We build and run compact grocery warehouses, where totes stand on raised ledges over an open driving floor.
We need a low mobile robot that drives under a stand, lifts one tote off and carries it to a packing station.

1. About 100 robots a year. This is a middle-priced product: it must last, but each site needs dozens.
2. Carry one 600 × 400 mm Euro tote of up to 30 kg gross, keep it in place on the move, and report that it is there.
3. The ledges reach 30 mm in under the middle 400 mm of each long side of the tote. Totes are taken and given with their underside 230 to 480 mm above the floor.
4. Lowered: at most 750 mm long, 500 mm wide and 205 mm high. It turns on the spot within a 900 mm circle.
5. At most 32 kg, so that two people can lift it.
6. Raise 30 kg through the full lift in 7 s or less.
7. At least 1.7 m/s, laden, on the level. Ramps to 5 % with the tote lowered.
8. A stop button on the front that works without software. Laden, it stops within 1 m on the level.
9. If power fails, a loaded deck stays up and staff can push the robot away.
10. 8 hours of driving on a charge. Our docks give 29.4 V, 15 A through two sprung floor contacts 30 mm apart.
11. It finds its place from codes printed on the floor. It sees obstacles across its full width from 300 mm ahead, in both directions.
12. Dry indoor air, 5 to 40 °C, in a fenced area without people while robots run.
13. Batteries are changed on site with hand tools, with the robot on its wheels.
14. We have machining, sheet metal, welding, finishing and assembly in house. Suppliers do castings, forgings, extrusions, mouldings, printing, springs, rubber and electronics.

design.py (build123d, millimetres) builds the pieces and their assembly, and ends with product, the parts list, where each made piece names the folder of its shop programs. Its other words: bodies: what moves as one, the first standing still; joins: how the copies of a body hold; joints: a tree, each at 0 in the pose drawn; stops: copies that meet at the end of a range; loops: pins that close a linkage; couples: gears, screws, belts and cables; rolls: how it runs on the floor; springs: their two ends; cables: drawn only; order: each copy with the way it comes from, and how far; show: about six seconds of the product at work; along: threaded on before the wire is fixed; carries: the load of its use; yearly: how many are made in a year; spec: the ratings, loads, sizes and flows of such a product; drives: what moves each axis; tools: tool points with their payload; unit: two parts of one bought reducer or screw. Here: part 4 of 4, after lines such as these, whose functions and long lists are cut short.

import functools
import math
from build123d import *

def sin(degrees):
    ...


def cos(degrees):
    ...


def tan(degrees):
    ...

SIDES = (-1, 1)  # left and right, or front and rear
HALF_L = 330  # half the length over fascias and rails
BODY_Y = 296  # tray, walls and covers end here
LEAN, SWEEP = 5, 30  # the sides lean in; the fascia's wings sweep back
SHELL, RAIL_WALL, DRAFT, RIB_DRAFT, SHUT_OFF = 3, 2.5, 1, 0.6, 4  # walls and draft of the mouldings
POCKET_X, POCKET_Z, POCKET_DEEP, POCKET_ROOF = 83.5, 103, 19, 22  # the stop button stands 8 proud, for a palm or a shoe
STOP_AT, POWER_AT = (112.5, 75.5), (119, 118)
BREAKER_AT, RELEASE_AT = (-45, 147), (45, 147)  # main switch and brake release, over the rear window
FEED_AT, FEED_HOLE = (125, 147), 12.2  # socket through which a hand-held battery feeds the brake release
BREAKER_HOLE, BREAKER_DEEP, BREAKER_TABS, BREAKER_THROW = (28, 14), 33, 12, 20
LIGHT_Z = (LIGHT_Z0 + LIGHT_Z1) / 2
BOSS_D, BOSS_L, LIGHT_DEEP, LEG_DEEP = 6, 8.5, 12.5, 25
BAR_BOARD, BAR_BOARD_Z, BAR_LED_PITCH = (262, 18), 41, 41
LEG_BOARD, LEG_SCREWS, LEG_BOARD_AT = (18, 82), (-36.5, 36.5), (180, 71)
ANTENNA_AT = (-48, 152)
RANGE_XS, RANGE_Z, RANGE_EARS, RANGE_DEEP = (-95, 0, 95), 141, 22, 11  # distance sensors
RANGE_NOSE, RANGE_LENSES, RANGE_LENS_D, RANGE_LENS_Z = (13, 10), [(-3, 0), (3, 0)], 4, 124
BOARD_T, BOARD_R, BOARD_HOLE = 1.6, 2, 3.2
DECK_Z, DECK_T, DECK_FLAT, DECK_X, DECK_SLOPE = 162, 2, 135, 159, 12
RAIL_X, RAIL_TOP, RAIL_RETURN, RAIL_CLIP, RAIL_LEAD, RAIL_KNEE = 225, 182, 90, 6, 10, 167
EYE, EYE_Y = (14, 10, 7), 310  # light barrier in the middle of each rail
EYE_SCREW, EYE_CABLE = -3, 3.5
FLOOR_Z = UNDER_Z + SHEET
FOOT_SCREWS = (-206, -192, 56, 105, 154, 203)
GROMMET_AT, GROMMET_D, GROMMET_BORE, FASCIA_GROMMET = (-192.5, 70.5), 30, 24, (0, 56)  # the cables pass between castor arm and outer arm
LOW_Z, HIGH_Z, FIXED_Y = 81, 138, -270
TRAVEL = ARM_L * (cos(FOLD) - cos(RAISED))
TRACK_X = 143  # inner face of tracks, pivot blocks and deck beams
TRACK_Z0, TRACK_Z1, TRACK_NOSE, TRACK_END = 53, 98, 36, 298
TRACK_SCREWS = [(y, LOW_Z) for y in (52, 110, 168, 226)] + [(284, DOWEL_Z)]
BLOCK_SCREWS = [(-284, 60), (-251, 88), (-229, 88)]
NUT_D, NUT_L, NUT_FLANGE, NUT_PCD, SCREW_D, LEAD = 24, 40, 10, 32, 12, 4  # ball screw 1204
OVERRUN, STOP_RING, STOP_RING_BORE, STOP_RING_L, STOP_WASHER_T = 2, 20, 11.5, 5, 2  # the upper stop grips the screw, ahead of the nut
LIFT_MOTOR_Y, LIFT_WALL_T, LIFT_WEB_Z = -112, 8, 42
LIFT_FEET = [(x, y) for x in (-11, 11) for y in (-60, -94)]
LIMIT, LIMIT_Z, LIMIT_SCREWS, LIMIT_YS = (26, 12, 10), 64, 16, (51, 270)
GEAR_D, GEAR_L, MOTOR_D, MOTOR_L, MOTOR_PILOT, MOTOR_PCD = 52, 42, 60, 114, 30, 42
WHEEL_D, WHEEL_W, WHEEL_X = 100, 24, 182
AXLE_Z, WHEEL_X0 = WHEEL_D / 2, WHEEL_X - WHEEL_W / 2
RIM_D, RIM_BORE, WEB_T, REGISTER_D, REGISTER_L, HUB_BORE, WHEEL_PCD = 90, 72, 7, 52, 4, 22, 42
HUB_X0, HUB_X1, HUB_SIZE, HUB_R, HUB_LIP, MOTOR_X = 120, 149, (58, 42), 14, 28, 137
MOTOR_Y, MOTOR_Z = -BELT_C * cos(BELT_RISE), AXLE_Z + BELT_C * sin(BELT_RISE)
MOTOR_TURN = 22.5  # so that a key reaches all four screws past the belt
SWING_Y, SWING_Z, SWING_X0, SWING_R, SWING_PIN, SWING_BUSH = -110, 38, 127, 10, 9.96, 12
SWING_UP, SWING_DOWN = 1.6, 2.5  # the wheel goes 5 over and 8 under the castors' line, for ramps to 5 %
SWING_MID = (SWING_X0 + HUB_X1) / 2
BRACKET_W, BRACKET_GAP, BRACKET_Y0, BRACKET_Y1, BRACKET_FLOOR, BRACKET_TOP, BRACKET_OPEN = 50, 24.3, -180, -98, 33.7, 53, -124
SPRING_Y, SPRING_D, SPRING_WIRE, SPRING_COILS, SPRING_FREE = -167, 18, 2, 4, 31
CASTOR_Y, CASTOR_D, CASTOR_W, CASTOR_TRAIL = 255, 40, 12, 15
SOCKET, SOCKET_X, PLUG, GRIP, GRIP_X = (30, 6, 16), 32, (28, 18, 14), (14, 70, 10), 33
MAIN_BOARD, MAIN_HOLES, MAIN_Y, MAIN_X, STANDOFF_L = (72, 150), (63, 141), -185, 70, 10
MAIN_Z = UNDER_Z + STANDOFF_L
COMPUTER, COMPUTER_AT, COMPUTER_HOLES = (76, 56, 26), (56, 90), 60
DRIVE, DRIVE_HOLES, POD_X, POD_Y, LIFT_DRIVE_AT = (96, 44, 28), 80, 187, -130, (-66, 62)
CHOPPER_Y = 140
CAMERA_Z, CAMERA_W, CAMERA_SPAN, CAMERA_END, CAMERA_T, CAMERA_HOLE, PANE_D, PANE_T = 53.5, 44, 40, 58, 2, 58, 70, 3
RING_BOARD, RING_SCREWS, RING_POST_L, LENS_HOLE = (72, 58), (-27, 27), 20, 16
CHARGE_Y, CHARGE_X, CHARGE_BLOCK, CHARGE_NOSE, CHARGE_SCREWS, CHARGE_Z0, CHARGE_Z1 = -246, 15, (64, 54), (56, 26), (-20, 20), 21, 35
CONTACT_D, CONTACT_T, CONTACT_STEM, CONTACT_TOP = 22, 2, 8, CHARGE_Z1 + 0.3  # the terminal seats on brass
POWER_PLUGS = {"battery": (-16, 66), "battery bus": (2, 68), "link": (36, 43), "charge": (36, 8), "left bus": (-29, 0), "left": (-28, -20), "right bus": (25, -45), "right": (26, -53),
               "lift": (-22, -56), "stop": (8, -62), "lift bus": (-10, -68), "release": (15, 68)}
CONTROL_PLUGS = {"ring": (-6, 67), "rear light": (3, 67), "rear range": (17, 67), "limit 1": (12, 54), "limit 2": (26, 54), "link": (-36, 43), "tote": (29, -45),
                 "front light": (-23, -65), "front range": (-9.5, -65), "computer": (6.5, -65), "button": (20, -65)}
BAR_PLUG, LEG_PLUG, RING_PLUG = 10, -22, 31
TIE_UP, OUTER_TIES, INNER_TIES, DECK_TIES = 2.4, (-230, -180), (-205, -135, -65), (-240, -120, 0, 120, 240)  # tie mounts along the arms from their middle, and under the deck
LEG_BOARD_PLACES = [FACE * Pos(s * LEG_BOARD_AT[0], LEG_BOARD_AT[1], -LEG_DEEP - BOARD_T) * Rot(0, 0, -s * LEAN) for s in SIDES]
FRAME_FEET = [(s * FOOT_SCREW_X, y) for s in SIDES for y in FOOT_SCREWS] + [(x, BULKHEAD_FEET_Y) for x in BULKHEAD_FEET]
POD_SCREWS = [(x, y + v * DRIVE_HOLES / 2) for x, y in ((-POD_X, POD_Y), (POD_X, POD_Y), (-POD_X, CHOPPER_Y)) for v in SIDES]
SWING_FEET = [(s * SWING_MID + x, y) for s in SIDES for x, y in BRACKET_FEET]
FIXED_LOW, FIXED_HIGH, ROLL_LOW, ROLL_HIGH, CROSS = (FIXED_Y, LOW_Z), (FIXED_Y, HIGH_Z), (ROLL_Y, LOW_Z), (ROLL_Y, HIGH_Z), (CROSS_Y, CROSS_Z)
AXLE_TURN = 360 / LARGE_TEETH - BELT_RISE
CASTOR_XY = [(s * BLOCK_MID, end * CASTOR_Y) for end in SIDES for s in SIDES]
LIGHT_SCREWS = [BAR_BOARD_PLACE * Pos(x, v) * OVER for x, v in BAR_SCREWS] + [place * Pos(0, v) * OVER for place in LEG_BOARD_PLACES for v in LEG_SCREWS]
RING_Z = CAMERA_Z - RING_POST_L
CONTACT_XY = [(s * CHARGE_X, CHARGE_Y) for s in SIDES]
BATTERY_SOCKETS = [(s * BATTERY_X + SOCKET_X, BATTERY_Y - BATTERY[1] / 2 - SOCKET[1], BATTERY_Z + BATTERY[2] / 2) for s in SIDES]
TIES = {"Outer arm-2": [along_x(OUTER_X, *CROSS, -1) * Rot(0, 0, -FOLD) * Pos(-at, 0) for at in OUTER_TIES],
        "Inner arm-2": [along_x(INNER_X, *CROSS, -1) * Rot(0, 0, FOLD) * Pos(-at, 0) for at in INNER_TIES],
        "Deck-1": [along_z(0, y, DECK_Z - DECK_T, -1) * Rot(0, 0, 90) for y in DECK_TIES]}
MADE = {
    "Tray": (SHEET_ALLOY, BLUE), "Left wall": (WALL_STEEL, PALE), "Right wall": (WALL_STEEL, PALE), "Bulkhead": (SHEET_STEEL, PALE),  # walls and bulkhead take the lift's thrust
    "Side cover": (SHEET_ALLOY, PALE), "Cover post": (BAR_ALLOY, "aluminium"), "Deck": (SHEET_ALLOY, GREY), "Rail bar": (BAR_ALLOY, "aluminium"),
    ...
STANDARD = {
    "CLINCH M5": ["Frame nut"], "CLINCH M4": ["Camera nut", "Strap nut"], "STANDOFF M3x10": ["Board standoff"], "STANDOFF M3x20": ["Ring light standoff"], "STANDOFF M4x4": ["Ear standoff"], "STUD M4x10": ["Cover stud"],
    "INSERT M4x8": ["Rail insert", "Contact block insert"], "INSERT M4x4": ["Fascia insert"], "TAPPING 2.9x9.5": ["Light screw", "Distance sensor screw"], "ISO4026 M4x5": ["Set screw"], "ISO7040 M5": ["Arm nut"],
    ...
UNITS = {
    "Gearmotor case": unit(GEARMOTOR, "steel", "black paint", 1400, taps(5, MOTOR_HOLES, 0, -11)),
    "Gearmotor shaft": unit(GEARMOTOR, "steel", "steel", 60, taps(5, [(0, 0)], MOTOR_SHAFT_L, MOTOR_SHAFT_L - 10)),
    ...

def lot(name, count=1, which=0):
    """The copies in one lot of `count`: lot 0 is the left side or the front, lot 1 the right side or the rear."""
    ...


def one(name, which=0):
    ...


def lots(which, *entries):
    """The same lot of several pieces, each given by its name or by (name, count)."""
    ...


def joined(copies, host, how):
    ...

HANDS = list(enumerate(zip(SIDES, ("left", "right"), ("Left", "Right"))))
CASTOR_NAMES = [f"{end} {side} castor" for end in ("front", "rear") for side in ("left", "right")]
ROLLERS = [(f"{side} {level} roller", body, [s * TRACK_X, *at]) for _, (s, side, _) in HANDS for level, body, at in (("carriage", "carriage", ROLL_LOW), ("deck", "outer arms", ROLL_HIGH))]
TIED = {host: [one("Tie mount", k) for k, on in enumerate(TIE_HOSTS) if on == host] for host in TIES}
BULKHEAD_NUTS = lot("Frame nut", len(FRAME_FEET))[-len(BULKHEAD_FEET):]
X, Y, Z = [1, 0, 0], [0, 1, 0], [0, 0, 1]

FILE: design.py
# Each belt stands on its swing arm, though it runs round; each spring stands on the chassis
bodies = {
    "chassis": ["Tray-1"],
    "carriage": lots(0, "Carriage", "Ball nut", ("Ball nut screw, thread lock", 4), ("Carriage pin", 2), ("Carriage spacer", 2)),
    "lift screw": lots(0, "Ball screw", "Thrust bearing inner ring", "Thrust collar", "Stop ring", "Stop washer", ("Lock nut", 2), "Support bearing inner ring", "Support circlip", "Screw key", "Coupling", ("Set screw", 2), "Lift gearmotor shaft"),
    "inner arms": lots(0, "Inner cross bar", "Centre cross bar", *[(name, 2) for name in ("Inner arm", "Carriage bush", "Centre pin", "Centre washer", "Deck pin", "Centre pin screw, thread lock", "Deck pin screw, thread lock")]) + TIED["Inner arm-2"],
    "outer arms": lots(0, "Outer cross bar", ("Arm pin", 4), ("Arm pin screw, thread lock", 4), *[(name, 2) for name in ("Outer arm", "Centre bush", "Arm washer", "Arm nut")]) + TIED["Outer arm-2"],
    "deck": lots(0, "Deck", "Tote sensor receiver", "Tote sensor emitter", ("Beam screw", 10), ("Rail bar screw, thread lock", 8), ("Rail insert", 12), ("Rail screw", 4), ("Rail end screw", 8), ("Rail post", 4), ("Rail post screw", 4),
                 *[(name, 2) for name in ("Deck beam", "Deck bush", "Rail bar", "Left rail half", "Right rail half", "Tote sensor screw")]) + TIED["Deck-1"],
    **{name: [one("Roller", k)] for k, (name, _, _) in enumerate(ROLLERS)},
    **{f"{side} swing arm": [f"{Side} swing arm-1", *lots(k, "Castor arm", "Castor head", ("Castor arm screw, thread lock", 2), "Gearmotor case", "Retainer", "Belt", "Belt guard",
                                                          ("Guard screw", 2), ("Retainer screw", 2), ("Swing bush", 2), ("Wheel bearing outer ring", 2), ("Wheel motor screw", 4))] for k, (_, side, Side) in HANDS},
    **{f"{side} wheel": lots(k, "Axle", "Bearing spacer", "Pulley spacer", "Key", "Wheel pulley", "Axle washer", "Axle screw, thread lock", "Wheel hub", "Tyre", ("Wheel bearing inner ring", 2), ("Wheel screw, thread lock", 4)) for k, (_, side, _) in HANDS},
    **{f"{side} motor": lots(k, "Gearmotor shaft", "Motor pulley", "Pulley washer", "Pulley screw, thread lock") for k, (_, side, _) in HANDS},
    **{f"{name} fork": [one("Castor fork", k)] for k, name in enumerate(CASTOR_NAMES)},
    **{f"{name} wheel": [one("Castor wheel", k)] for k, name in enumerate(CASTOR_NAMES)},
    "stop button": ["Stop button head-1"],
    "power button": ["Power button cap-1"],
    "main switch": ["Main switch rocker-1"],
    "brake release": ["Brake release cap-1"],
}

joins = [
    *joined(lot("Camera nut", 4) + lot("Strap nut", 4) + lot("Board standoff", 8), "Tray-1", "press"), *joined(lot("Ring light standoff", 2), "Camera bracket-1", "press"),
    *joined(lot("Contact block insert", 2), "Contact block-1", "press"), *joined(lot("Charging contact", 2), "Contact block-1", "glue"), ["Grommet-3", "Bulkhead-1", "snap"],
    ["Camera window-1", "Tray-1", "glue"], ["Camera gasket-1", "Ring light board-1", "glue"], *joined(lot("Battery pad", 4), "Tray-1", "glue"), ["Antenna-1", "Front fascia-1", "glue"],
    *joined(BULKHEAD_NUTS, "Bulkhead-1", "press"), *joined(lot("Carriage pin", 2), "Carriage-1", "press"), ["Stop ring-1", "Ball screw-1", "press"],
    ["Crank plug-1", "Rear window-1", "snap"], ["Main switch body-1", "Rear fascia-1", "snap"], *[lots(k, "Battery plug", "Battery") + ["snap"] for k in (0, 1)],
    *[[one("Sensor gasket", k), one("Distance sensor", k), "glue"] for k in range(2 * len(RANGE_XS))],
    *[row for host, mounts in TIED.items() for row in joined(mounts, host, "glue")],
    *[row for k, (_, _, Side) in HANDS for row in [
        *joined(lot("Ear standoff", 2, k), f"{Side} wall-1", "press"), *joined(lot("Cover stud", 4, k), one("Side cover", k), "press"),
        *joined(lot("Frame nut", len(FOOT_SCREWS), k) + lot("Wall pin", 4, k), f"{Side} wall-1", "press"),
        *joined(lot("Wall pin", 2, 2 * k), one("Pivot block", k), "press"), *joined([*lot("Wall pin", 2, 2 * k + 1), one("Dowel", k)], f"{Side} track-1", "press"),
        *joined(lot("Swing bush", 2, k) + lot("Wheel bearing outer ring", 2, k), f"{Side} swing arm-1", "press"),
        [one("Tyre", k), one("Wheel hub", k), "overmould"], [one("Grommet", k), f"{Side} wall-1", "snap"], [one("Bump stop", k), one("Droop screw", k), "press"],
        *[[one(ring, k), one(host, k), "press"] for ring, host in (("Carriage bush", "Inner arm"), ("Centre bush", "Outer arm"), ("Block bush", "Pivot block"), ("Deck bush", "Deck beam"))]]],
    *[row for k, End in enumerate(("Front", "Rear")) for row in [
        *joined([f"{End} window-1", *lots(k, "Bar diffuser", "Left leg diffuser", "Right leg diffuser")], f"{End} fascia-1", "glue"), *joined(lot("Fascia insert", 4, k), f"{End} fascia-1", "press"),
        *joined(lot("Rail insert", 3, 2 * k), one("Left rail half", k), "press"), *joined(lot("Rail insert", 3, 2 * k + 1), one("Right rail half", k), "press")]],
]


def hinge(name, on, at, axis=X, **words):
    return {"name": name, "type": "hinge", "on": on, "moves": name, "at": list(at), "axis": axis, **words}


joints = [
    {"name": "lift", "type": "slide", "on": "chassis", "moves": "carriage", "at": [0, *ROLL_LOW], "axis": [0, -1, 0], "range": [0, TRAVEL + OVERRUN]},
    hinge("lift screw", "chassis", (0, TRACK_END, LOW_Z), Y),
    hinge("inner arms", "carriage", (0, *ROLL_LOW)),
    hinge("outer arms", "chassis", (0, *FIXED_LOW)),
    hinge("deck", "inner arms", (0, *FIXED_HIGH)),
    *[hinge(name, body, at) for name, body, at in ROLLERS],
    *[joint for _, (s, side, _) in HANDS for joint in (
        hinge(f"{side} swing arm", "chassis", (s * SWING_MID, SWING_Y, SWING_Z), range=[-SWING_DOWN, SWING_UP]),
        hinge(f"{side} wheel", f"{side} swing arm", (s * WHEEL_X, 0, AXLE_Z)),
        hinge(f"{side} motor", f"{side} swing arm", (s * MOTOR_X, MOTOR_Y, MOTOR_Z)))],
    *[joint for name, (x, y), on in zip(CASTOR_NAMES, CASTOR_XY, ("left swing arm", "right swing arm", "chassis", "chassis")) for joint in (
        hinge(f"{name} fork", on, (x, y, TRACK_Z0 - 5), Z),
        hinge(f"{name} wheel", f"{name} fork", (x, y - CASTOR_TRAIL, CASTOR_D / 2)))],
    {"name": "stop button", "type": "slide", "on": "chassis", "moves": "stop button", "at": [STOP_AT[0], -HALF_L, STOP_AT[1]], "axis": Y, "range": [0, 4]},
    {"name": "power button", "type": "slide", "on": "chassis", "moves": "power button", "at": [POWER_AT[0], -HALF_L, POWER_AT[1]], "axis": Y, "range": [0, 2.5]},
    {"name": "brake release", "type": "slide", "on": "chassis", "moves": "brake release", "at": [-RELEASE_AT[0], HALF_L, RELEASE_AT[1]], "axis": [0, -1, 0], "range": [0, 2.5]},
    hinge("main switch", "chassis", (-BREAKER_AT[0], HALF_L + 1, BREAKER_AT[1]), Z, range=[-BREAKER_THROW, 0], holds_by=["Main switch rocker-1", "Main switch body-1"]),
]

UP, DOWN, FORE, AFT = [0, 0, 1], [0, 0, -1], [0, -1, 0], [0, 1, 0]


def put(copies, way=None, travel=40):
    copies = [copies] if isinstance(copies, str) else copies
    return {"put": copies, **({"from": list(way), "travel": travel} if way else {})}


def group(name, steps, **way_in):
    return [{"group": name, "steps": steps}, {"put": [f"@{name}"], **way_in}]


def fitted(name, steps, way, travel):
    return group(name, steps, **{"from": list(way), "travel": travel})


def drive_module(k, s, side, Side):
    """It is screwed flat against its wall, and the two go onto the lift together."""
    out, inward = [s, 0, 0], [-s, 0, 0]
    return fitted(f"{side} drive module", [
        put(f"{Side} swing arm-1"), put(one("Swing bush", 2 * k), out), put(one("Swing bush", 2 * k + 1), inward),
        put(lot("Castor arm", 1, k), DOWN), put(lot("Castor arm screw, thread lock", 2, k), DOWN),
        put(lots(2 * k + 1, "Wheel bearing outer ring", "Wheel bearing inner ring"), inward), put(lot("Bearing spacer", 1, k), inward),
        put(lots(2 * k, "Wheel bearing outer ring", "Wheel bearing inner ring"), inward), put(lot("Retainer", 1, k), inward), put(lot("Retainer screw", 2, k), inward),
        put(lots(k, "Gearmotor case", "Gearmotor shaft"), inward, 60), put(lot("Wheel motor screw", 4, k), out),
        *fitted(f"{side} belt and pulleys", [
            put(lot("Axle", 1, k)), put(lot("Key", 1, k), [0, -sin(AXLE_TURN), cos(AXLE_TURN)], 50), put(lot("Wheel pulley", 1, k), inward, 60), put(lot("Pulley spacer", 1, k), inward),
            put(lot("Motor pulley", 1, k), inward), {"put": lot("Belt", 1, k), "in_place": "wound"}], out, 60),  # "wound": the endless belt is laid round the loose pulleys
        put(lot("Axle washer", 1, k), inward), put(lot("Axle screw, thread lock", 1, k), inward), put(lot("Pulley washer", 1, k), out), put(lot("Pulley screw, thread lock", 1, k), out),
        *fitted(f"{side} swing bracket", [put(lot("Swing bracket", 1, k)), put(lot("Bump stop", 1, k), UP), put(lot("Spring", 1, k), UP)], DOWN, 60),
        put(lot("Swing pin", 1, k), out, 70), put(one("Swing circlip", 2 * k), out), put(one("Swing circlip", 2 * k + 1), inward), put(lot("Droop screw", 1, k), UP, 70),
    ], inward, 60) + [put(lot("Bracket screw, thread lock", 2, k), out)]


def drive_wheel(k, s, side, Side):
    return [
        put(lot("Belt guard", 1, k), DOWN), put(lot("Guard screw", 2, k), DOWN),
        *group(f"{side} drive wheel", [put(lot("Wheel hub", 1, k)), {"put": lot("Tyre", 1, k), "in_place": "poured"}], path=[[(REGISTER_L + 0.5) * s, 0, 0], [0, 0, 170]]),  # "poured": the tyre is injection-moulded onto its hub
        {"put": lot("Wheel screw, thread lock", 4, k), "path": [[13 * s, 0, 0], [0, 0, 3], [50 * s, 0, 0]]}]


def with_bush(host, ring, k, flange_way, way, travel=60):
    return fitted(f"{host} {k + 1}".lower(), [put(one(host, k)), put(one(ring, k), flange_way)], way, travel)


def pinned(kind, copies, way):
    return [put([one(f"{kind} pin", n) for n in copies], way, 50), put([one(f"{kind} pin screw, thread lock", n) for n in copies], way, 60)]


def deck_rest(n):
    return [put(one("Deck rest", n), UP), put(one("Deck rest screw, thread lock", n), UP)]


def per_side(steps):
    return [step for k, (s, side, Side) in HANDS for step in steps(k, [s, 0, 0], [-s, 0, 0], side, Side)]


deck_steps = [put("Deck-1"), put(lot("Rail bar", 2), UP), put(lot("Rail bar screw, thread lock", 8), DOWN), put(["Tote sensor receiver-1", "Tote sensor emitter-1"], UP), put(lot("Tote sensor screw", 2), DOWN),
              *[step for k in (0, 1) for n, Side in enumerate(("Left", "Right")) for step in fitted(f"{Side} rail half {k + 1}".lower(), [put(one(f"{Side} rail half", k)), put(lot("Rail insert", 3, 2 * k + n), DOWN)], UP, 40)],
              put(lot("Rail screw", 4), DOWN), put(lot("Rail end screw", 8), DOWN), put(TIED["Deck-1"], DOWN)]
# Each wall rises 2 clear of its track and is then drawn in. Walls, drive modules and bulkhead are tightened on a flat bench, which sets their feet level; until its feet are screwed down, the lift drive is tied up to the cross bars
lift_steps = [
    put("Carriage-1"), *per_side(lambda k, out, inward, side, Side: [put(one("Carriage pin", k), out)]),
    put(["Ball nut-1", "Ball screw-1"], AFT, 380), put(lot("Ball nut screw, thread lock", 4), AFT, 60), put("Thrust collar-1", AFT),
    *[put(copy, FORE, 110) for copy in ("Stop ring-1", "Stop washer-1", "Lock nut-2")],
    put(["Support bearing outer ring-1", "Support bearing inner ring-1"], FORE, 50), put("Support circlip-1", FORE), put("Screw key-1", UP),
    put(["Inner cross bar-1", "Centre cross bar-1"], UP),
    *per_side(lambda k, out, inward, side, Side: [*with_bush("Inner arm", "Carriage bush", k, inward, out), *pinned("Deck", [k], out), put(one("Centre pin", k), out)]),
    put("Outer cross bar-1", UP),
    *per_side(lambda k, out, inward, side, Side: [
        *with_bush("Outer arm", "Centre bush", k, out, out), put(one("Centre washer", k), out), put(one("Centre pin screw, thread lock", k), out, 60),
        *pinned("Arm", [2 * k, 2 * k + 1], out), put(one("Arm washer", k), inward), put(one("Arm nut", k), inward)]),
    *per_side(lambda k, out, inward, side, Side: [
        put(one("Carriage spacer", k), out), put(lot("Roller", 2, k), out), *with_bush("Deck beam", "Deck bush", k, inward, out),
        *fitted(f"{side} pivot block", [put(one("Pivot block", k)), put(one("Block bush", k), inward), *deck_rest(2 * k)], out, 40),
        *fitted(f"{side} track", [put(f"{Side} track-1"), put(one("Dowel", k), AFT), *deck_rest(2 * k + 1), *([put(lot("Limit sensor", 2), inward), put(lot("Limit sensor screw", 4), inward)] if k else [])], out, 50)]),
    *fitted("thrust beam", [put("Thrust beam-1"), put(["Thrust bearing outer ring-1", "Thrust bearing inner ring-1"], FORE), put("Thrust plate-1", FORE), put(lot("Thrust plate screw", 4), FORE)], AFT, 50),
    put(lot("Thrust beam screw", 4), AFT), put("Lock nut-1", AFT),
    *fitted("lift drive", [put("Lift bracket-1"), *fitted("lift motor", [put(["Lift gearmotor case-1", "Lift gearmotor shaft-1"]), put("Coupling-1", AFT), put("Set screw-2", UP)], FORE, 60),
                           *[{"put": [one("Lift motor screw", n) for n in pair], "path": [[0, 20, 0], [40 * s, 0, 0]]} for s, pair in zip(SIDES, ((0, 3), (1, 2)))]], FORE, 50),
    put("Set screw-1", UP, 80),
    put(TIED["Outer arm-2"] + TIED["Inner arm-2"], [-1, 0, 0]), put(lot("Rail post", 4), UP),
    *fitted("deck", deck_steps, UP, 60), put(lot("Beam screw", 5, 0), [-1, 0, 0], 80), put(lot("Beam screw", 5, 1), X, 80), put(lot("Rail post screw", 4), DOWN, 80),
    *per_side(lambda k, out, inward, side, Side: [
        *group(f"{side} wall", [put(f"{Side} wall-1"), put(lot("Frame nut", len(FOOT_SCREWS), k), UP), put(lot("Ear standoff", 2, k), inward), put(one("Grommet", k), out),
                                *drive_module(k, out[0], side, Side)], path=[[2 * out[0], 0, 0], [0, 0, -140]]),
        put(lot("Wall pin", 4, k), out), put(lot("Wall screw, thread lock", len(BLOCK_SCREWS + TRACK_SCREWS), k), out)]),
    *fitted("bulkhead", [put("Bulkhead-1"), put(BULKHEAD_NUTS, UP), put("Grommet-3", FORE), put(["Servo drive-3", "Computer-1"], AFT), put(lot("Unit screw, thread lock", 4), FORE)], FORE, 80),
    put(lot("Bulkhead screw", 4), FORE),
]


def fascia(k, End):
    out, inward = (FORE, AFT) if k == 0 else (AFT, FORE)
    buttons = [put(["Power button body-1", "Power button cap-1"], out, 50), put("Power button nut-1", inward, 60), put(["Stop button body-1", "Stop button head-1"], out, 50),
               put("Stop button nut-1", inward), put("Stop button contacts-1", inward), put("Antenna-1", inward, 60)]
    service = [put("Crank plug-1", out), put(["Main switch body-1", "Main switch rocker-1"], out, 60), put(["Brake release body-1", "Brake release cap-1"], out, 50), put("Brake release nut-1", inward, 60),
               put("Release socket body-1", out), put("Release socket nut-1", inward, 60)]
    return fitted(f"{End} fascia".lower(), [
        put(f"{End} fascia-1"), put(lot("Fascia insert", 4, k), DOWN), put([f"{End} window-1", *lots(k, "Bar diffuser", "Left leg diffuser", "Right leg diffuser")], out),
        put(lots(k, "Bar light board", ("Leg light board", 2)), inward, 60), put(lot("Light screw", len(LIGHT_SCREWS), k), inward, 60),
        *[step for n in range(3 * k, 3 * k + 3) for step in fitted(f"distance sensor {n + 1}", [put(one("Distance sensor", n)), put(one("Sensor gasket", n), out)], inward, 60)],
        put(lot("Distance sensor screw", 6, k), inward, 60), *(buttons if k == 0 else service),
    ], out, 80) + [put(lot("Fascia screw", 4, k), DOWN)]


# Once the frame stands on the tray, a bench supply runs the deck up: the lift bracket's feet are then tightened, with the nut beside them, and the harness is plugged in.
order = [
    put("Tray-1"), put(lot("Camera nut", 4) + lot("Strap nut", 4) + lot("Board standoff", 8), DOWN),
    put(["Camera window-1", "Power board-1", "Control board-1"], UP, 140), put(lot("Board screw", 8), UP, 140),
    *fitted("camera", [put("Camera bracket-1"), put(lot("Ring light standoff", 2), UP), put("Camera-1", UP), put(lot("Camera screw", 4), DOWN), put("Ring light board-1", DOWN), put(lot("Ring light screw", 2), DOWN), put("Camera gasket-1", DOWN)], UP, 140),
    put(lot("Camera bracket screw", 4), UP, 140),
    *fitted("charging contacts", [put("Contact block-1"), put(lot("Contact block insert", 2), UP), put(lot("Charging contact", 2), DOWN), put(lot("Ring terminal", 2), UP), put(lot("Terminal screw", 2), UP)], UP, 140),
    put(lot("Contact block screw", 2), DOWN),
    put(lot("Battery pad", 4), UP), put(lot("Battery", 2), UP), put(lot("Battery strap", 2), UP, 50), put(lot("Strap screw", 4), UP), put(lot("Battery plug", 2), FORE, 15),
    *fitted("lift", lift_steps, UP, 140), put(lot("Frame screw, thread lock", len(FRAME_FEET)), DOWN), put(lot("Foot screw, thread lock", len(SWING_FEET + LIFT_FEET)), DOWN),
    *[step for k, hand in HANDS for step in drive_wheel(k, *hand)],
    put([*lot("Servo drive", 2), "Brake chopper-1"], UP, 140), put(lot("Pod screw, thread lock", len(POD_SCREWS)), DOWN),
    *[put(lots(k, "Castor head", "Castor fork", "Castor wheel"), DOWN, 60) for k in range(4)],
    *fascia(0, "Front"), *fascia(1, "Rear"),
    *per_side(lambda k, out, inward, side, Side: [
        put(lot("Ear screw", 2, k), out, 70),
        *group(f"{side} cover", [put(one("Side cover", k)), put(lot("Cover stud", 4, k), UP), put(lot("Cover post", 4, k), DOWN)], path=[[16 * tan(LEAN) * out[0], 0, 16], [80 * out[0], 0, 0]])]),
    put(lot("Post screw, thread lock", 8), DOWN),
]


def cable(d, colour, *route):
    """A cable along straight runs with bends of 3.2 diameters; a name in the route gives the body of the corners that follow."""
    corners, body = [], "chassis"
    for item in route:
        if isinstance(item, str):
            body = item
        else:
            corners.append((body, Vector(item)))
    ways = [(b - a).normalized() for (_, a), (_, b) in zip(corners, corners[1:])]
    through = [(*corners[0], ways[0])]
    for (body, corner), before, after in zip(corners[1:], ways, ways[1:]):
        back = 3.2 * d * tan(before.get_angle(after) / 2)
        through += [(body, corner - before * back, before), (body, corner + after * back, after)]
    through.append((*corners[-1], ways[-1]))
    return {"d": d, "finish": f"{colour} rubber", "through": [[body, [round(v, 2) for v in at], [round(v, 4) for v in way]] for body, at, way in through]}


BOARD_TOP = MAIN_Z + BOARD_T
SIDE_PLUG_Z = BOARD_TOP + 3
POWER_XY = {name: (u - MAIN_X, MAIN_Y + v) for name, (u, v) in POWER_PLUGS.items()}
CONTROL_XY = {name: (u + MAIN_X, MAIN_Y + v) for name, (u, v) in CONTROL_PLUGS.items()}
POD_PLUG_Z, LIFT_PLUG_Y, LIFT_PLUG_Z = FLOOR_Z + DRIVE[1] + 6, 14 - BODY_Y, LIFT_DRIVE_AT[1] + DRIVE[1] / 2 + 6
MOTOR_PLUG, MOTOR_LEAD = [(MOTOR_Y - out * cos(MOTOR_TURN) - 36 * sin(MOTOR_TURN), MOTOR_Z - out * sin(MOTOR_TURN) + 36 * cos(MOTOR_TURN)) for out in (10, 36)]
LIFT_MOTOR_PLUG = (LIFT_MOTOR_Y + 4 - MOTOR_L, LOW_Z + 36)
COMPUTER_PLUG = (COMPUTER[2] + 2 - BODY_Y, COMPUTER_AT[1] + COMPUTER[1] / 2 - 8)
(LEFT_PACK_X, PACK_Y, PACK_Z), RIGHT_PACK_X = (Vector(BATTERY_SOCKETS[0]) - Vector(0, PLUG[1])), BATTERY_SOCKETS[1][0]
BREAKER_TAB_Y, LANE_Z = HALF_L - BREAKER_DEEP - 5, 55
LIGHT_Y, RANGE_Y, RANGE_PLUG_Z = HALF_L - LIGHT_DEEP + 2, HALF_L - RANGE_DEEP - 4, RANGE_LENS_Z


def rise(xy, z):
    """Up from a plug on a main board."""
    return [(*xy, BOARD_TOP), (*xy, z)]


def drop(xy, z):
    return rise(xy, z)[::-1]


def into_pod(s, dy, x, top, plug_y, start=120):
    """Side by side between castor arm and outer arm, through the wall's grommet and over into the servo drive."""
    y, z = GROMMET_AT[0] + dy, GROMMET_AT[1]
    return [(s * start, y, z), (s * x, y, z), (s * x, y, top), (s * min(x, 191), plug_y, top), (s * min(x, 191), plug_y, POD_PLUG_Z)]


def into_lift_drive(x, top):
    return [(x, LIFT_PLUG_Y, top), (x, LIFT_PLUG_Y, LIFT_PLUG_Z)]


def over_left_motor(x, xy, top):
    """From under the carriage's way, past the camera, to the power board."""
    return [(x, 22, 61), (xy[0], -40, top), *drop(xy, top)]


def over_right_motor(x, z, plug, top):
    """From the lane beside the packs to the control board."""
    return [(x, 8, z), (CONTROL_XY[plug][0], -42, top), *drop(CONTROL_XY[plug], top)]


def from_main_switch(u, z):
    """Down from a tab, behind the right pack and into the lane between the packs."""
    x = u * BREAKER_TABS / 2 - BREAKER_AT[0]
    return [(x, BREAKER_TAB_Y, BREAKER_AT[1] - 3), (x, BREAKER_TAB_Y, z), (0, BREAKER_TAB_Y, z)]


def through_ties(host, *ends):
    """The straight through a piece's tie mounts, to `ends` past its first and its last."""
    return [tuple((TIES[host][k] * Pos(past, 0, TIE_UP)).position) for k, past in zip((0, -1), ends)]


def leg_jumper(end, s):
    board = LEG_BOARD_PLACES[s > 0]
    points = [(s * BAR_BOARD[0] / 2, -LIGHT_Y, BAR_BOARD_Z), (s * 140, -LIGHT_Y, LIGHT_Z), *[tuple((board * Pos(-s * (LEG_BOARD[0] / 2 + out), LEG_PLUG, BOARD_T + 2)).position) for out in (6, 0)]]
    return [(end * x, end * y, z) for x, y, z in points]

# Electrics
# Battery rail: 25.2 V from two packs in parallel, by 4 mm2 leads and an XT60 plug. Plus passes the main switch in the rear fascia, a 25 A breaker, which cuts off all else from outside
#   and trips before the 30 A fuse on the power board; the packs are read by CAN. It is off for shipping and for changing a pack.
# Switched rail: 25.2 V, 4 A through a MOSFET that the power button turns on and the controller holds, or lets go (at the latest with a tenth of the charge left). It feeds the 12 V converter and the drives' logic.
# Stop button: two closed contacts each feed one relay coil and one STO input of every servo drive; the third carries the brake rail, 25.2 V, 1 A from the switched rail. So it takes away supply and torque and sets all brakes, without software.
# Release rail: 25.2 V, 0.5 A, from ahead of the MOSFET, or from the charging contacts if the packs are dead, or from a hand-held 24 V battery at the release socket. A diode in each feed keeps it off the others, and the release cable brings the socket its 0 V. The brake release in the rear fascia puts it on both wheel drives' release inputs, so the robot
#   can be pushed while stopped or off; its closed contact feeds both stop channels, so no drive has torque meanwhile. The lift's brake stays set, for a loaded deck would fall.
# Drive rail: 25.2 V, 25 A, through the two relays in series, precharged from the brake rail. A chopper on the left drive's supply terminals burns braking energy that the packs cannot take, from 31 V.
# Servo drives, left, right and lift: a thin-wall 2.5 mm2 pair on XT30 plugs, 12 A, 30 A peak, and seven cores for CAN, logic supply, STO and brake rail, with an eighth for the wheels' release.
#   Each feeds its motor and its brake by one cable and reads encoder and Hall sensors by another.
# Lift drive's limits, set from its encoder: upward 600 N at the deck, which is 5650 N of thrust at the fold and 440 N at the top; downward 50 N at the deck.
#   The last 60 mm are lowered at 10 mm/s, and the deck goes back up if its weight on the screw falls by 80 N. With the deck up, the wheel drives are held to 0.3 m/s.
# Charge rail: 29.4 V, 15 A from the two floor contacts, plus on the right, through a relay that closes once the dock is found. The dock also feeds the converter through a diode, so flat packs are charged too.
# 12 V, 2 A from a 60 V converter on the power board: relay coils, STO inputs, computer, lights, limit sensors, light barrier, buzzer and the power button's lamp.
# 5 V, 1 A from a converter on the control board: distance sensors, and 3.3 V for controller, gyro and CAN. The computer feeds the camera over USB.
# Control board inputs: two limit sensors, light barrier, power button, two I2C chains of distance sensors and, by the link, both stop channels and four rails; outputs: three light circuits,
#   three enable lines, by which the sensors of each chain are woken in turn and given their addresses, and, by the link, three relays and the hold. There is no fan.
# Plugs on one board fit each other's sockets only where their pins are the same; the computer's is a JST XH, so that it and the power button's four-pin PH cannot be swapped.
# Mean draw, laden at 1.5 m/s without a halt: 12 V rail 20 W, drives' logic 6 W, wheel brakes held open 3 W, traction 26 W; nine tenths of 504 Wh last 8.2 hours.
# Tie mounts hold the moving cable; the ties of the harness in the chassis are left out
cables = [
    # packs: the right plug is looped to the left one
    *[cable(d, colour, (RIGHT_PACK_X - u, PACK_Y, PACK_Z - 4), (RIGHT_PACK_X - u, y, PACK_Z - 4), (LEFT_PACK_X + u, y, PACK_Z - 4), (LEFT_PACK_X + u, PACK_Y, PACK_Z - 4))
      for d, colour, u, y in ((4.5, "red", 10, 39), (4.5, "black", 4, 34), (3, "grey", -2, 29.5))],
    cable(4.5, "red", *from_main_switch(1, PACK_Z + 4), (0, 39, PACK_Z + 4), (LEFT_PACK_X - 3, 39, PACK_Z + 4), (LEFT_PACK_X - 3, PACK_Y, PACK_Z + 4)),
    cable(4.5, "red", *from_main_switch(-1, LANE_Z), (0, 46, LANE_Z), *over_left_motor(-22, (POWER_XY["battery"][0] + 3.6, POWER_XY["battery"][1]), 98)),
    cable(4.5, "black", (LEFT_PACK_X - 11.5, PACK_Y, PACK_Z + 4), (LEFT_PACK_X - 11.5, 46, PACK_Z + 4), *over_left_motor(-54, (POWER_XY["battery"][0] - 3.6, POWER_XY["battery"][1]), 98)),
    cable(3, "grey", (LEFT_PACK_X - 7.3, PACK_Y, PACK_Z + 4), (LEFT_PACK_X - 7.3, 44, PACK_Z + 4), *over_left_motor(-44, POWER_XY["battery bus"], 108)),
    cable(4, "yellow", (-RELEASE_AT[0], HALF_L - 36, RELEASE_AT[1] - 5), (-RELEASE_AT[0], HALF_L - 36, LANE_Z), (-4.7, HALF_L - 36, LANE_Z), (-4.7, 50, LANE_Z),
          (-31, 22, 61), (-33, 4, 86), (POWER_XY["release"][0], -40, 112), *drop(POWER_XY["release"], 112)),
    cable(2.4, "yellow", (3 - FEED_AT[0], HALF_L - 21, FEED_AT[1]), (3 - FEED_AT[0], 285, FEED_AT[1]), (-RELEASE_AT[0] - 4.75, 285, RELEASE_AT[1]), (-RELEASE_AT[0] - 4.75, HALF_L - 36, RELEASE_AT[1])),
    cable(5.5, "grey", (*POWER_XY["link"], SIDE_PLUG_Z), (*CONTROL_XY["link"], SIDE_PLUG_Z)),
    *[cable(3.5, colour, (x, CHARGE_Y + 20, CONTACT_TOP + 3), (x, POWER_XY["charge"][1] + dy, SIDE_PLUG_Z), (POWER_XY["charge"][0], POWER_XY["charge"][1] + dy, SIDE_PLUG_Z)) for colour, (x, _), dy in zip(("black", "red"), CONTACT_XY, (-2.5, 2.5))],
    cable(4.5, "yellow", (STOP_AT[0], POCKET_DEEP + 33 - HALF_L, STOP_AT[1]), (STOP_AT[0], -244, STOP_AT[1]), (POWER_XY["stop"][0] + 40, -244, STOP_AT[1]), *drop(POWER_XY["stop"], STOP_AT[1])),
    # wheel drives
    cable(5, "red", *rise(POWER_XY["left"], GROMMET_AT[1]), *into_pod(-1, -8, 192, 111, -125)),
    cable(5, "red", *rise(POWER_XY["right"], 62), (82, POWER_XY["right"][1], 62), *into_pod(1, -8, 192, 111, -125)),
    cable(4.5, "grey", *rise(POWER_XY["left bus"], GROMMET_AT[1]), *into_pod(-1, 8.1, 198, 100, -152)),
    cable(4.5, "grey", *rise(POWER_XY["right bus"], 54.5), (76, POWER_XY["right bus"][1], 54.5), *into_pod(1, -2.7, 198, 100, -152, 116)),
    cable(5, "red", (-POD_X, -115, POD_PLUG_Z), (-POD_X, -115, 100), (-207, -92, 100), (-207, 92, 100), (-POD_X, CHOPPER_Y, 100), (-POD_X, CHOPPER_Y, POD_PLUG_Z)),  # to the chopper, outside the cover posts
    *[cable(d, colour, f"{side} swing arm", (s * x, *MOTOR_PLUG), "chassis", (s * x, *MOTOR_LEAD), (s * (x + 38), GROMMET_AT[0] + row[k], z), *into_pod(s, row[k], *pod))
      for k, (s, side, _) in HANDS for d, colour, x, z, row, pod in ((6, "orange", 34, 82, (-2.2, 3), (186, 109, -142)), (4, "green", 48, 78, (3.3, 8.4), (182, 97, -157)))],
    # lift drive
    cable(5, "red", *rise(POWER_XY["lift"], 108), *into_lift_drive(POWER_XY["lift"][0], 108)),
    cable(4.5, "grey", *rise(POWER_XY["lift bus"], 106), *into_lift_drive(POWER_XY["lift bus"][0], 106)),
    cable(6, "orange", (-4, *LIFT_MOTOR_PLUG), (-4, -238, LIFT_MOTOR_PLUG[1]), *into_lift_drive(-52, 112)),
    cable(4, "green", (5, *LIFT_MOTOR_PLUG), (5, -246, LIFT_MOTOR_PLUG[1]), *into_lift_drive(-33, 110)),
    cable(3, "black", (TRACK_X - 5, LIMIT_YS[0], LIMIT_Z - 6), (TRACK_X - 5, LIMIT_YS[0], 44), (101, 40, 44), *over_right_motor(101, 44, "limit 1", 100)),
    cable(3, "black", (TRACK_X - 5, LIMIT_YS[1] - 13, LIMIT_Z), (TRACK_X - 5, 130, LIMIT_Z), (127, 100, 52), (127, 56, 52), (109, 38, 52), *over_right_motor(109, 52, "limit 2", 100)),
    # computer, camera and antenna
    cable(4, "grey", *rise(CONTROL_XY["computer"], COMPUTER_PLUG[1]), (CONTROL_XY["computer"][0], *COMPUTER_PLUG)),
    cable(3.5, "black", (14.5, 0, CAMERA_Z + 7), (58, 0, CAMERA_Z + 7), (58, -45, COMPUTER_PLUG[1]), (58, *COMPUTER_PLUG)),
    cable(2.4, "black", (RING_PLUG, -RING_BOARD[1] / 2, RING_Z - BOARD_T - 2), (RING_PLUG, -40, RING_Z - BOARD_T - 2), (CONTROL_XY["ring"][0], -30, RING_Z - BOARD_T - 2),
          (CONTROL_XY["ring"][0], -30, 94), *drop(CONTROL_XY["ring"], 94)),
    cable(1.5, "black", (ANTENNA_AT[0] + 20, SHELL + 1 - HALF_L, ANTENNA_AT[1]), (ANTENNA_AT[0] + 20, -306, ANTENNA_AT[1]), (-5, -306, 57), (-5, -255, 57), (32, -255, COMPUTER_PLUG[1]), (32, *COMPUTER_PLUG)),
    # fascias
    cable(3, "black", (POWER_AT[0] - 4.75, 36 - HALF_L, POWER_AT[1]), (POWER_AT[0] - 4.75, -280, POWER_AT[1] - 2), *drop(CONTROL_XY["button"], 100)),
    cable(2.4, "black", (BAR_PLUG, -LIGHT_Y, LIGHT_Z + 5), (BAR_PLUG, -LIGHT_Y, 55.5), (4, -304, 55), (4, -280, 54), *drop(CONTROL_XY["front light"], 54)),
    cable(2.4, "black", (-BAR_PLUG, LIGHT_Y, LIGHT_Z + 5), (-BAR_PLUG, LIGHT_Y, 56), (-BAR_PLUG, 303, 53.5), (121.5, 303, 53), (121.5, 280, 58), (121.5, 56, 58), (96, 34, 58), *over_right_motor(92, 61, "rear light", 94)),
    *[cable(2.4, "black", *leg_jumper(end, s)) for end in SIDES for s in SIDES],
    cable(3.5, "grey", (0, -RANGE_Y, RANGE_Z - 23), (0, -RANGE_Y, 61), (0, -262, 61), *drop(CONTROL_XY["front range"], 61)),
    cable(3.5, "grey", (RANGE_XS[2], RANGE_Y - 3, RANGE_PLUG_Z), (RANGE_XS[2], 291, RANGE_PLUG_Z), (117, 291, 62), (117, 52, 62), (104, 34, 62), *over_right_motor(102, 64, "rear range", 94)),
    *[cable(3.5, "grey", (a + 6.5, end * RANGE_Y, RANGE_PLUG_Z), (b - 6.5, end * RANGE_Y, RANGE_PLUG_Z)) for end in SIDES for a, b in zip(RANGE_XS, RANGE_XS[1:])],
    # light barrier: along the arms, with a loop at each pivot
    cable(2.4, "black", *rise(CONTROL_XY["tote"], 118), (104, -252, 118), (116, -256, 86), "outer arms", *through_ties("Outer arm-2", 8, -8), (113, -130, 93), (113, 16, 92),
          "inner arms", (113, 16, 126), *through_ties("Inner arm-2", 10, -10)[::-1], (104, -262, 123), "deck", (104, -288, 123), (104, -288, 152), (104, -EYE_Y - 1.3, 152), (EYE_CABLE, -EYE_Y - 1.3, 152), (EYE_CABLE, -EYE_Y - 1.3, DECK_Z)),
    cable(2.4, "black", "deck", (EYE_CABLE, 1.3 - EYE_Y, DECK_Z), (EYE_CABLE, 1.3 - EYE_Y, 152), (0, -285, 152), *through_ties("Deck-1", 10, -10), (0, 285, 152), (-EYE_CABLE, EYE_Y, 152), (-EYE_CABLE, EYE_Y, DECK_Z)),
]

product = {
    "name": "Warehouse tote-carrying mobile robot with scissor lift",
    "yearly": 100,
    "pieces": {
        **{name: {"folder": name.lower().replace(" ", "_"), "material": material, "finish": finish} for name, (material, finish) in MADE.items()},
        **{name: {"bought": size} for size, names in STANDARD.items() for name in names},
        **UNITS,
    },
    "bodies": bodies,
    "joins": joins,
    "joints": joints,
    "stops": [
        {"joint": "lift", "at": 0, "between": ["Deck beam-1", "Deck rest-1"]}, {"joint": "lift", "at": TRAVEL + OVERRUN, "between": ["Ball nut-1", "Stop ring-1"]},
        *[{"joint": f"{side} swing arm", "at": at, "between": lots(k, "Castor arm", stop)} for k, (_, side, _) in HANDS for at, stop in ((SWING_UP, "Bump stop"), (-SWING_DOWN, "Droop screw"))],
    ],
    "loops": [
        {"between": ["inner arms", "outer arms"], "at": [0, *CROSS], "axis": X},
        {"between": ["deck", "left deck roller"], "type": "slot", "at": [0, *ROLL_HIGH], "axis": X, "along": Y},  # the right deck roller and both carriage rollers run in their slots likewise
    ],
    "couples": [
        {"follows": "lift screw", "drive": "lift", "ratio": 360 / LEAD, "between": ["Ball screw-1", "Ball nut-1"], "unit": True},
        *[{"follows": f"{side} motor", "drive": f"{side} wheel", "between": lots(k, "Motor pulley", "Wheel pulley"), "belt": one("Belt", k)} for k, (_, side, _) in HANDS],
    ],
    "springs": [{"copy": one("Spring", k), "from": ["chassis", [s * SWING_MID, SPRING_Y, BRACKET_FLOOR]], "to": [f"{side} swing arm", [s * SWING_MID, SPRING_Y, TRACK_Z0]]} for k, (s, side, _) in HANDS],
    "rolls": {"along": FORE, "wheels": [*[[f"{side} wheel", one("Tyre", k)] for k, (_, side, _) in HANDS], *[[f"{name} wheel", one("Castor wheel", k)] for k, name in enumerate(CASTOR_NAMES)]]},
    "drives": [
        *[{"joint": f"{side} wheel", "by": lots(k, "Gearmotor case", "Gearmotor shaft"), "rated": 4.6, "peak": 12, "speed": 2250, "brake": True} for k, (_, side, _) in HANDS],
        {"joint": "lift", "by": lots(0, "Lift gearmotor case", "Lift gearmotor shaft"), "rated": 4240, "peak": 6000, "speed": 40, "brake": True},  # the peak is for the fold; higher up its servo drive allows less
    ],
    "tools": [{"on": "Deck-1", "at": [0, 0, DECK_Z], "payload_kg": 30}],
    "carries": [{"on": ["Deck-1"], "newtons": 300}],
    "cables": cables,
    "order": order,
    "show": [
        {"light": True, "seconds": 0.3}, {"move": {"roll": 400}, "seconds": 1.3}, {"move": {"lift": TRAVEL}, "seconds": 2},
        {"move": {"roll": 0}, "seconds": 1.3}, {"move": {"lift": 0}, "seconds": 2},
    ],
    "spec": {"size": [2 * HALF_L, 2 * RAIL_X, RAIL_TOP], "grams": 29000, "volts": 25.2, "watts": 55, "run_hours": 8, "celsius": [5, 40]},
}
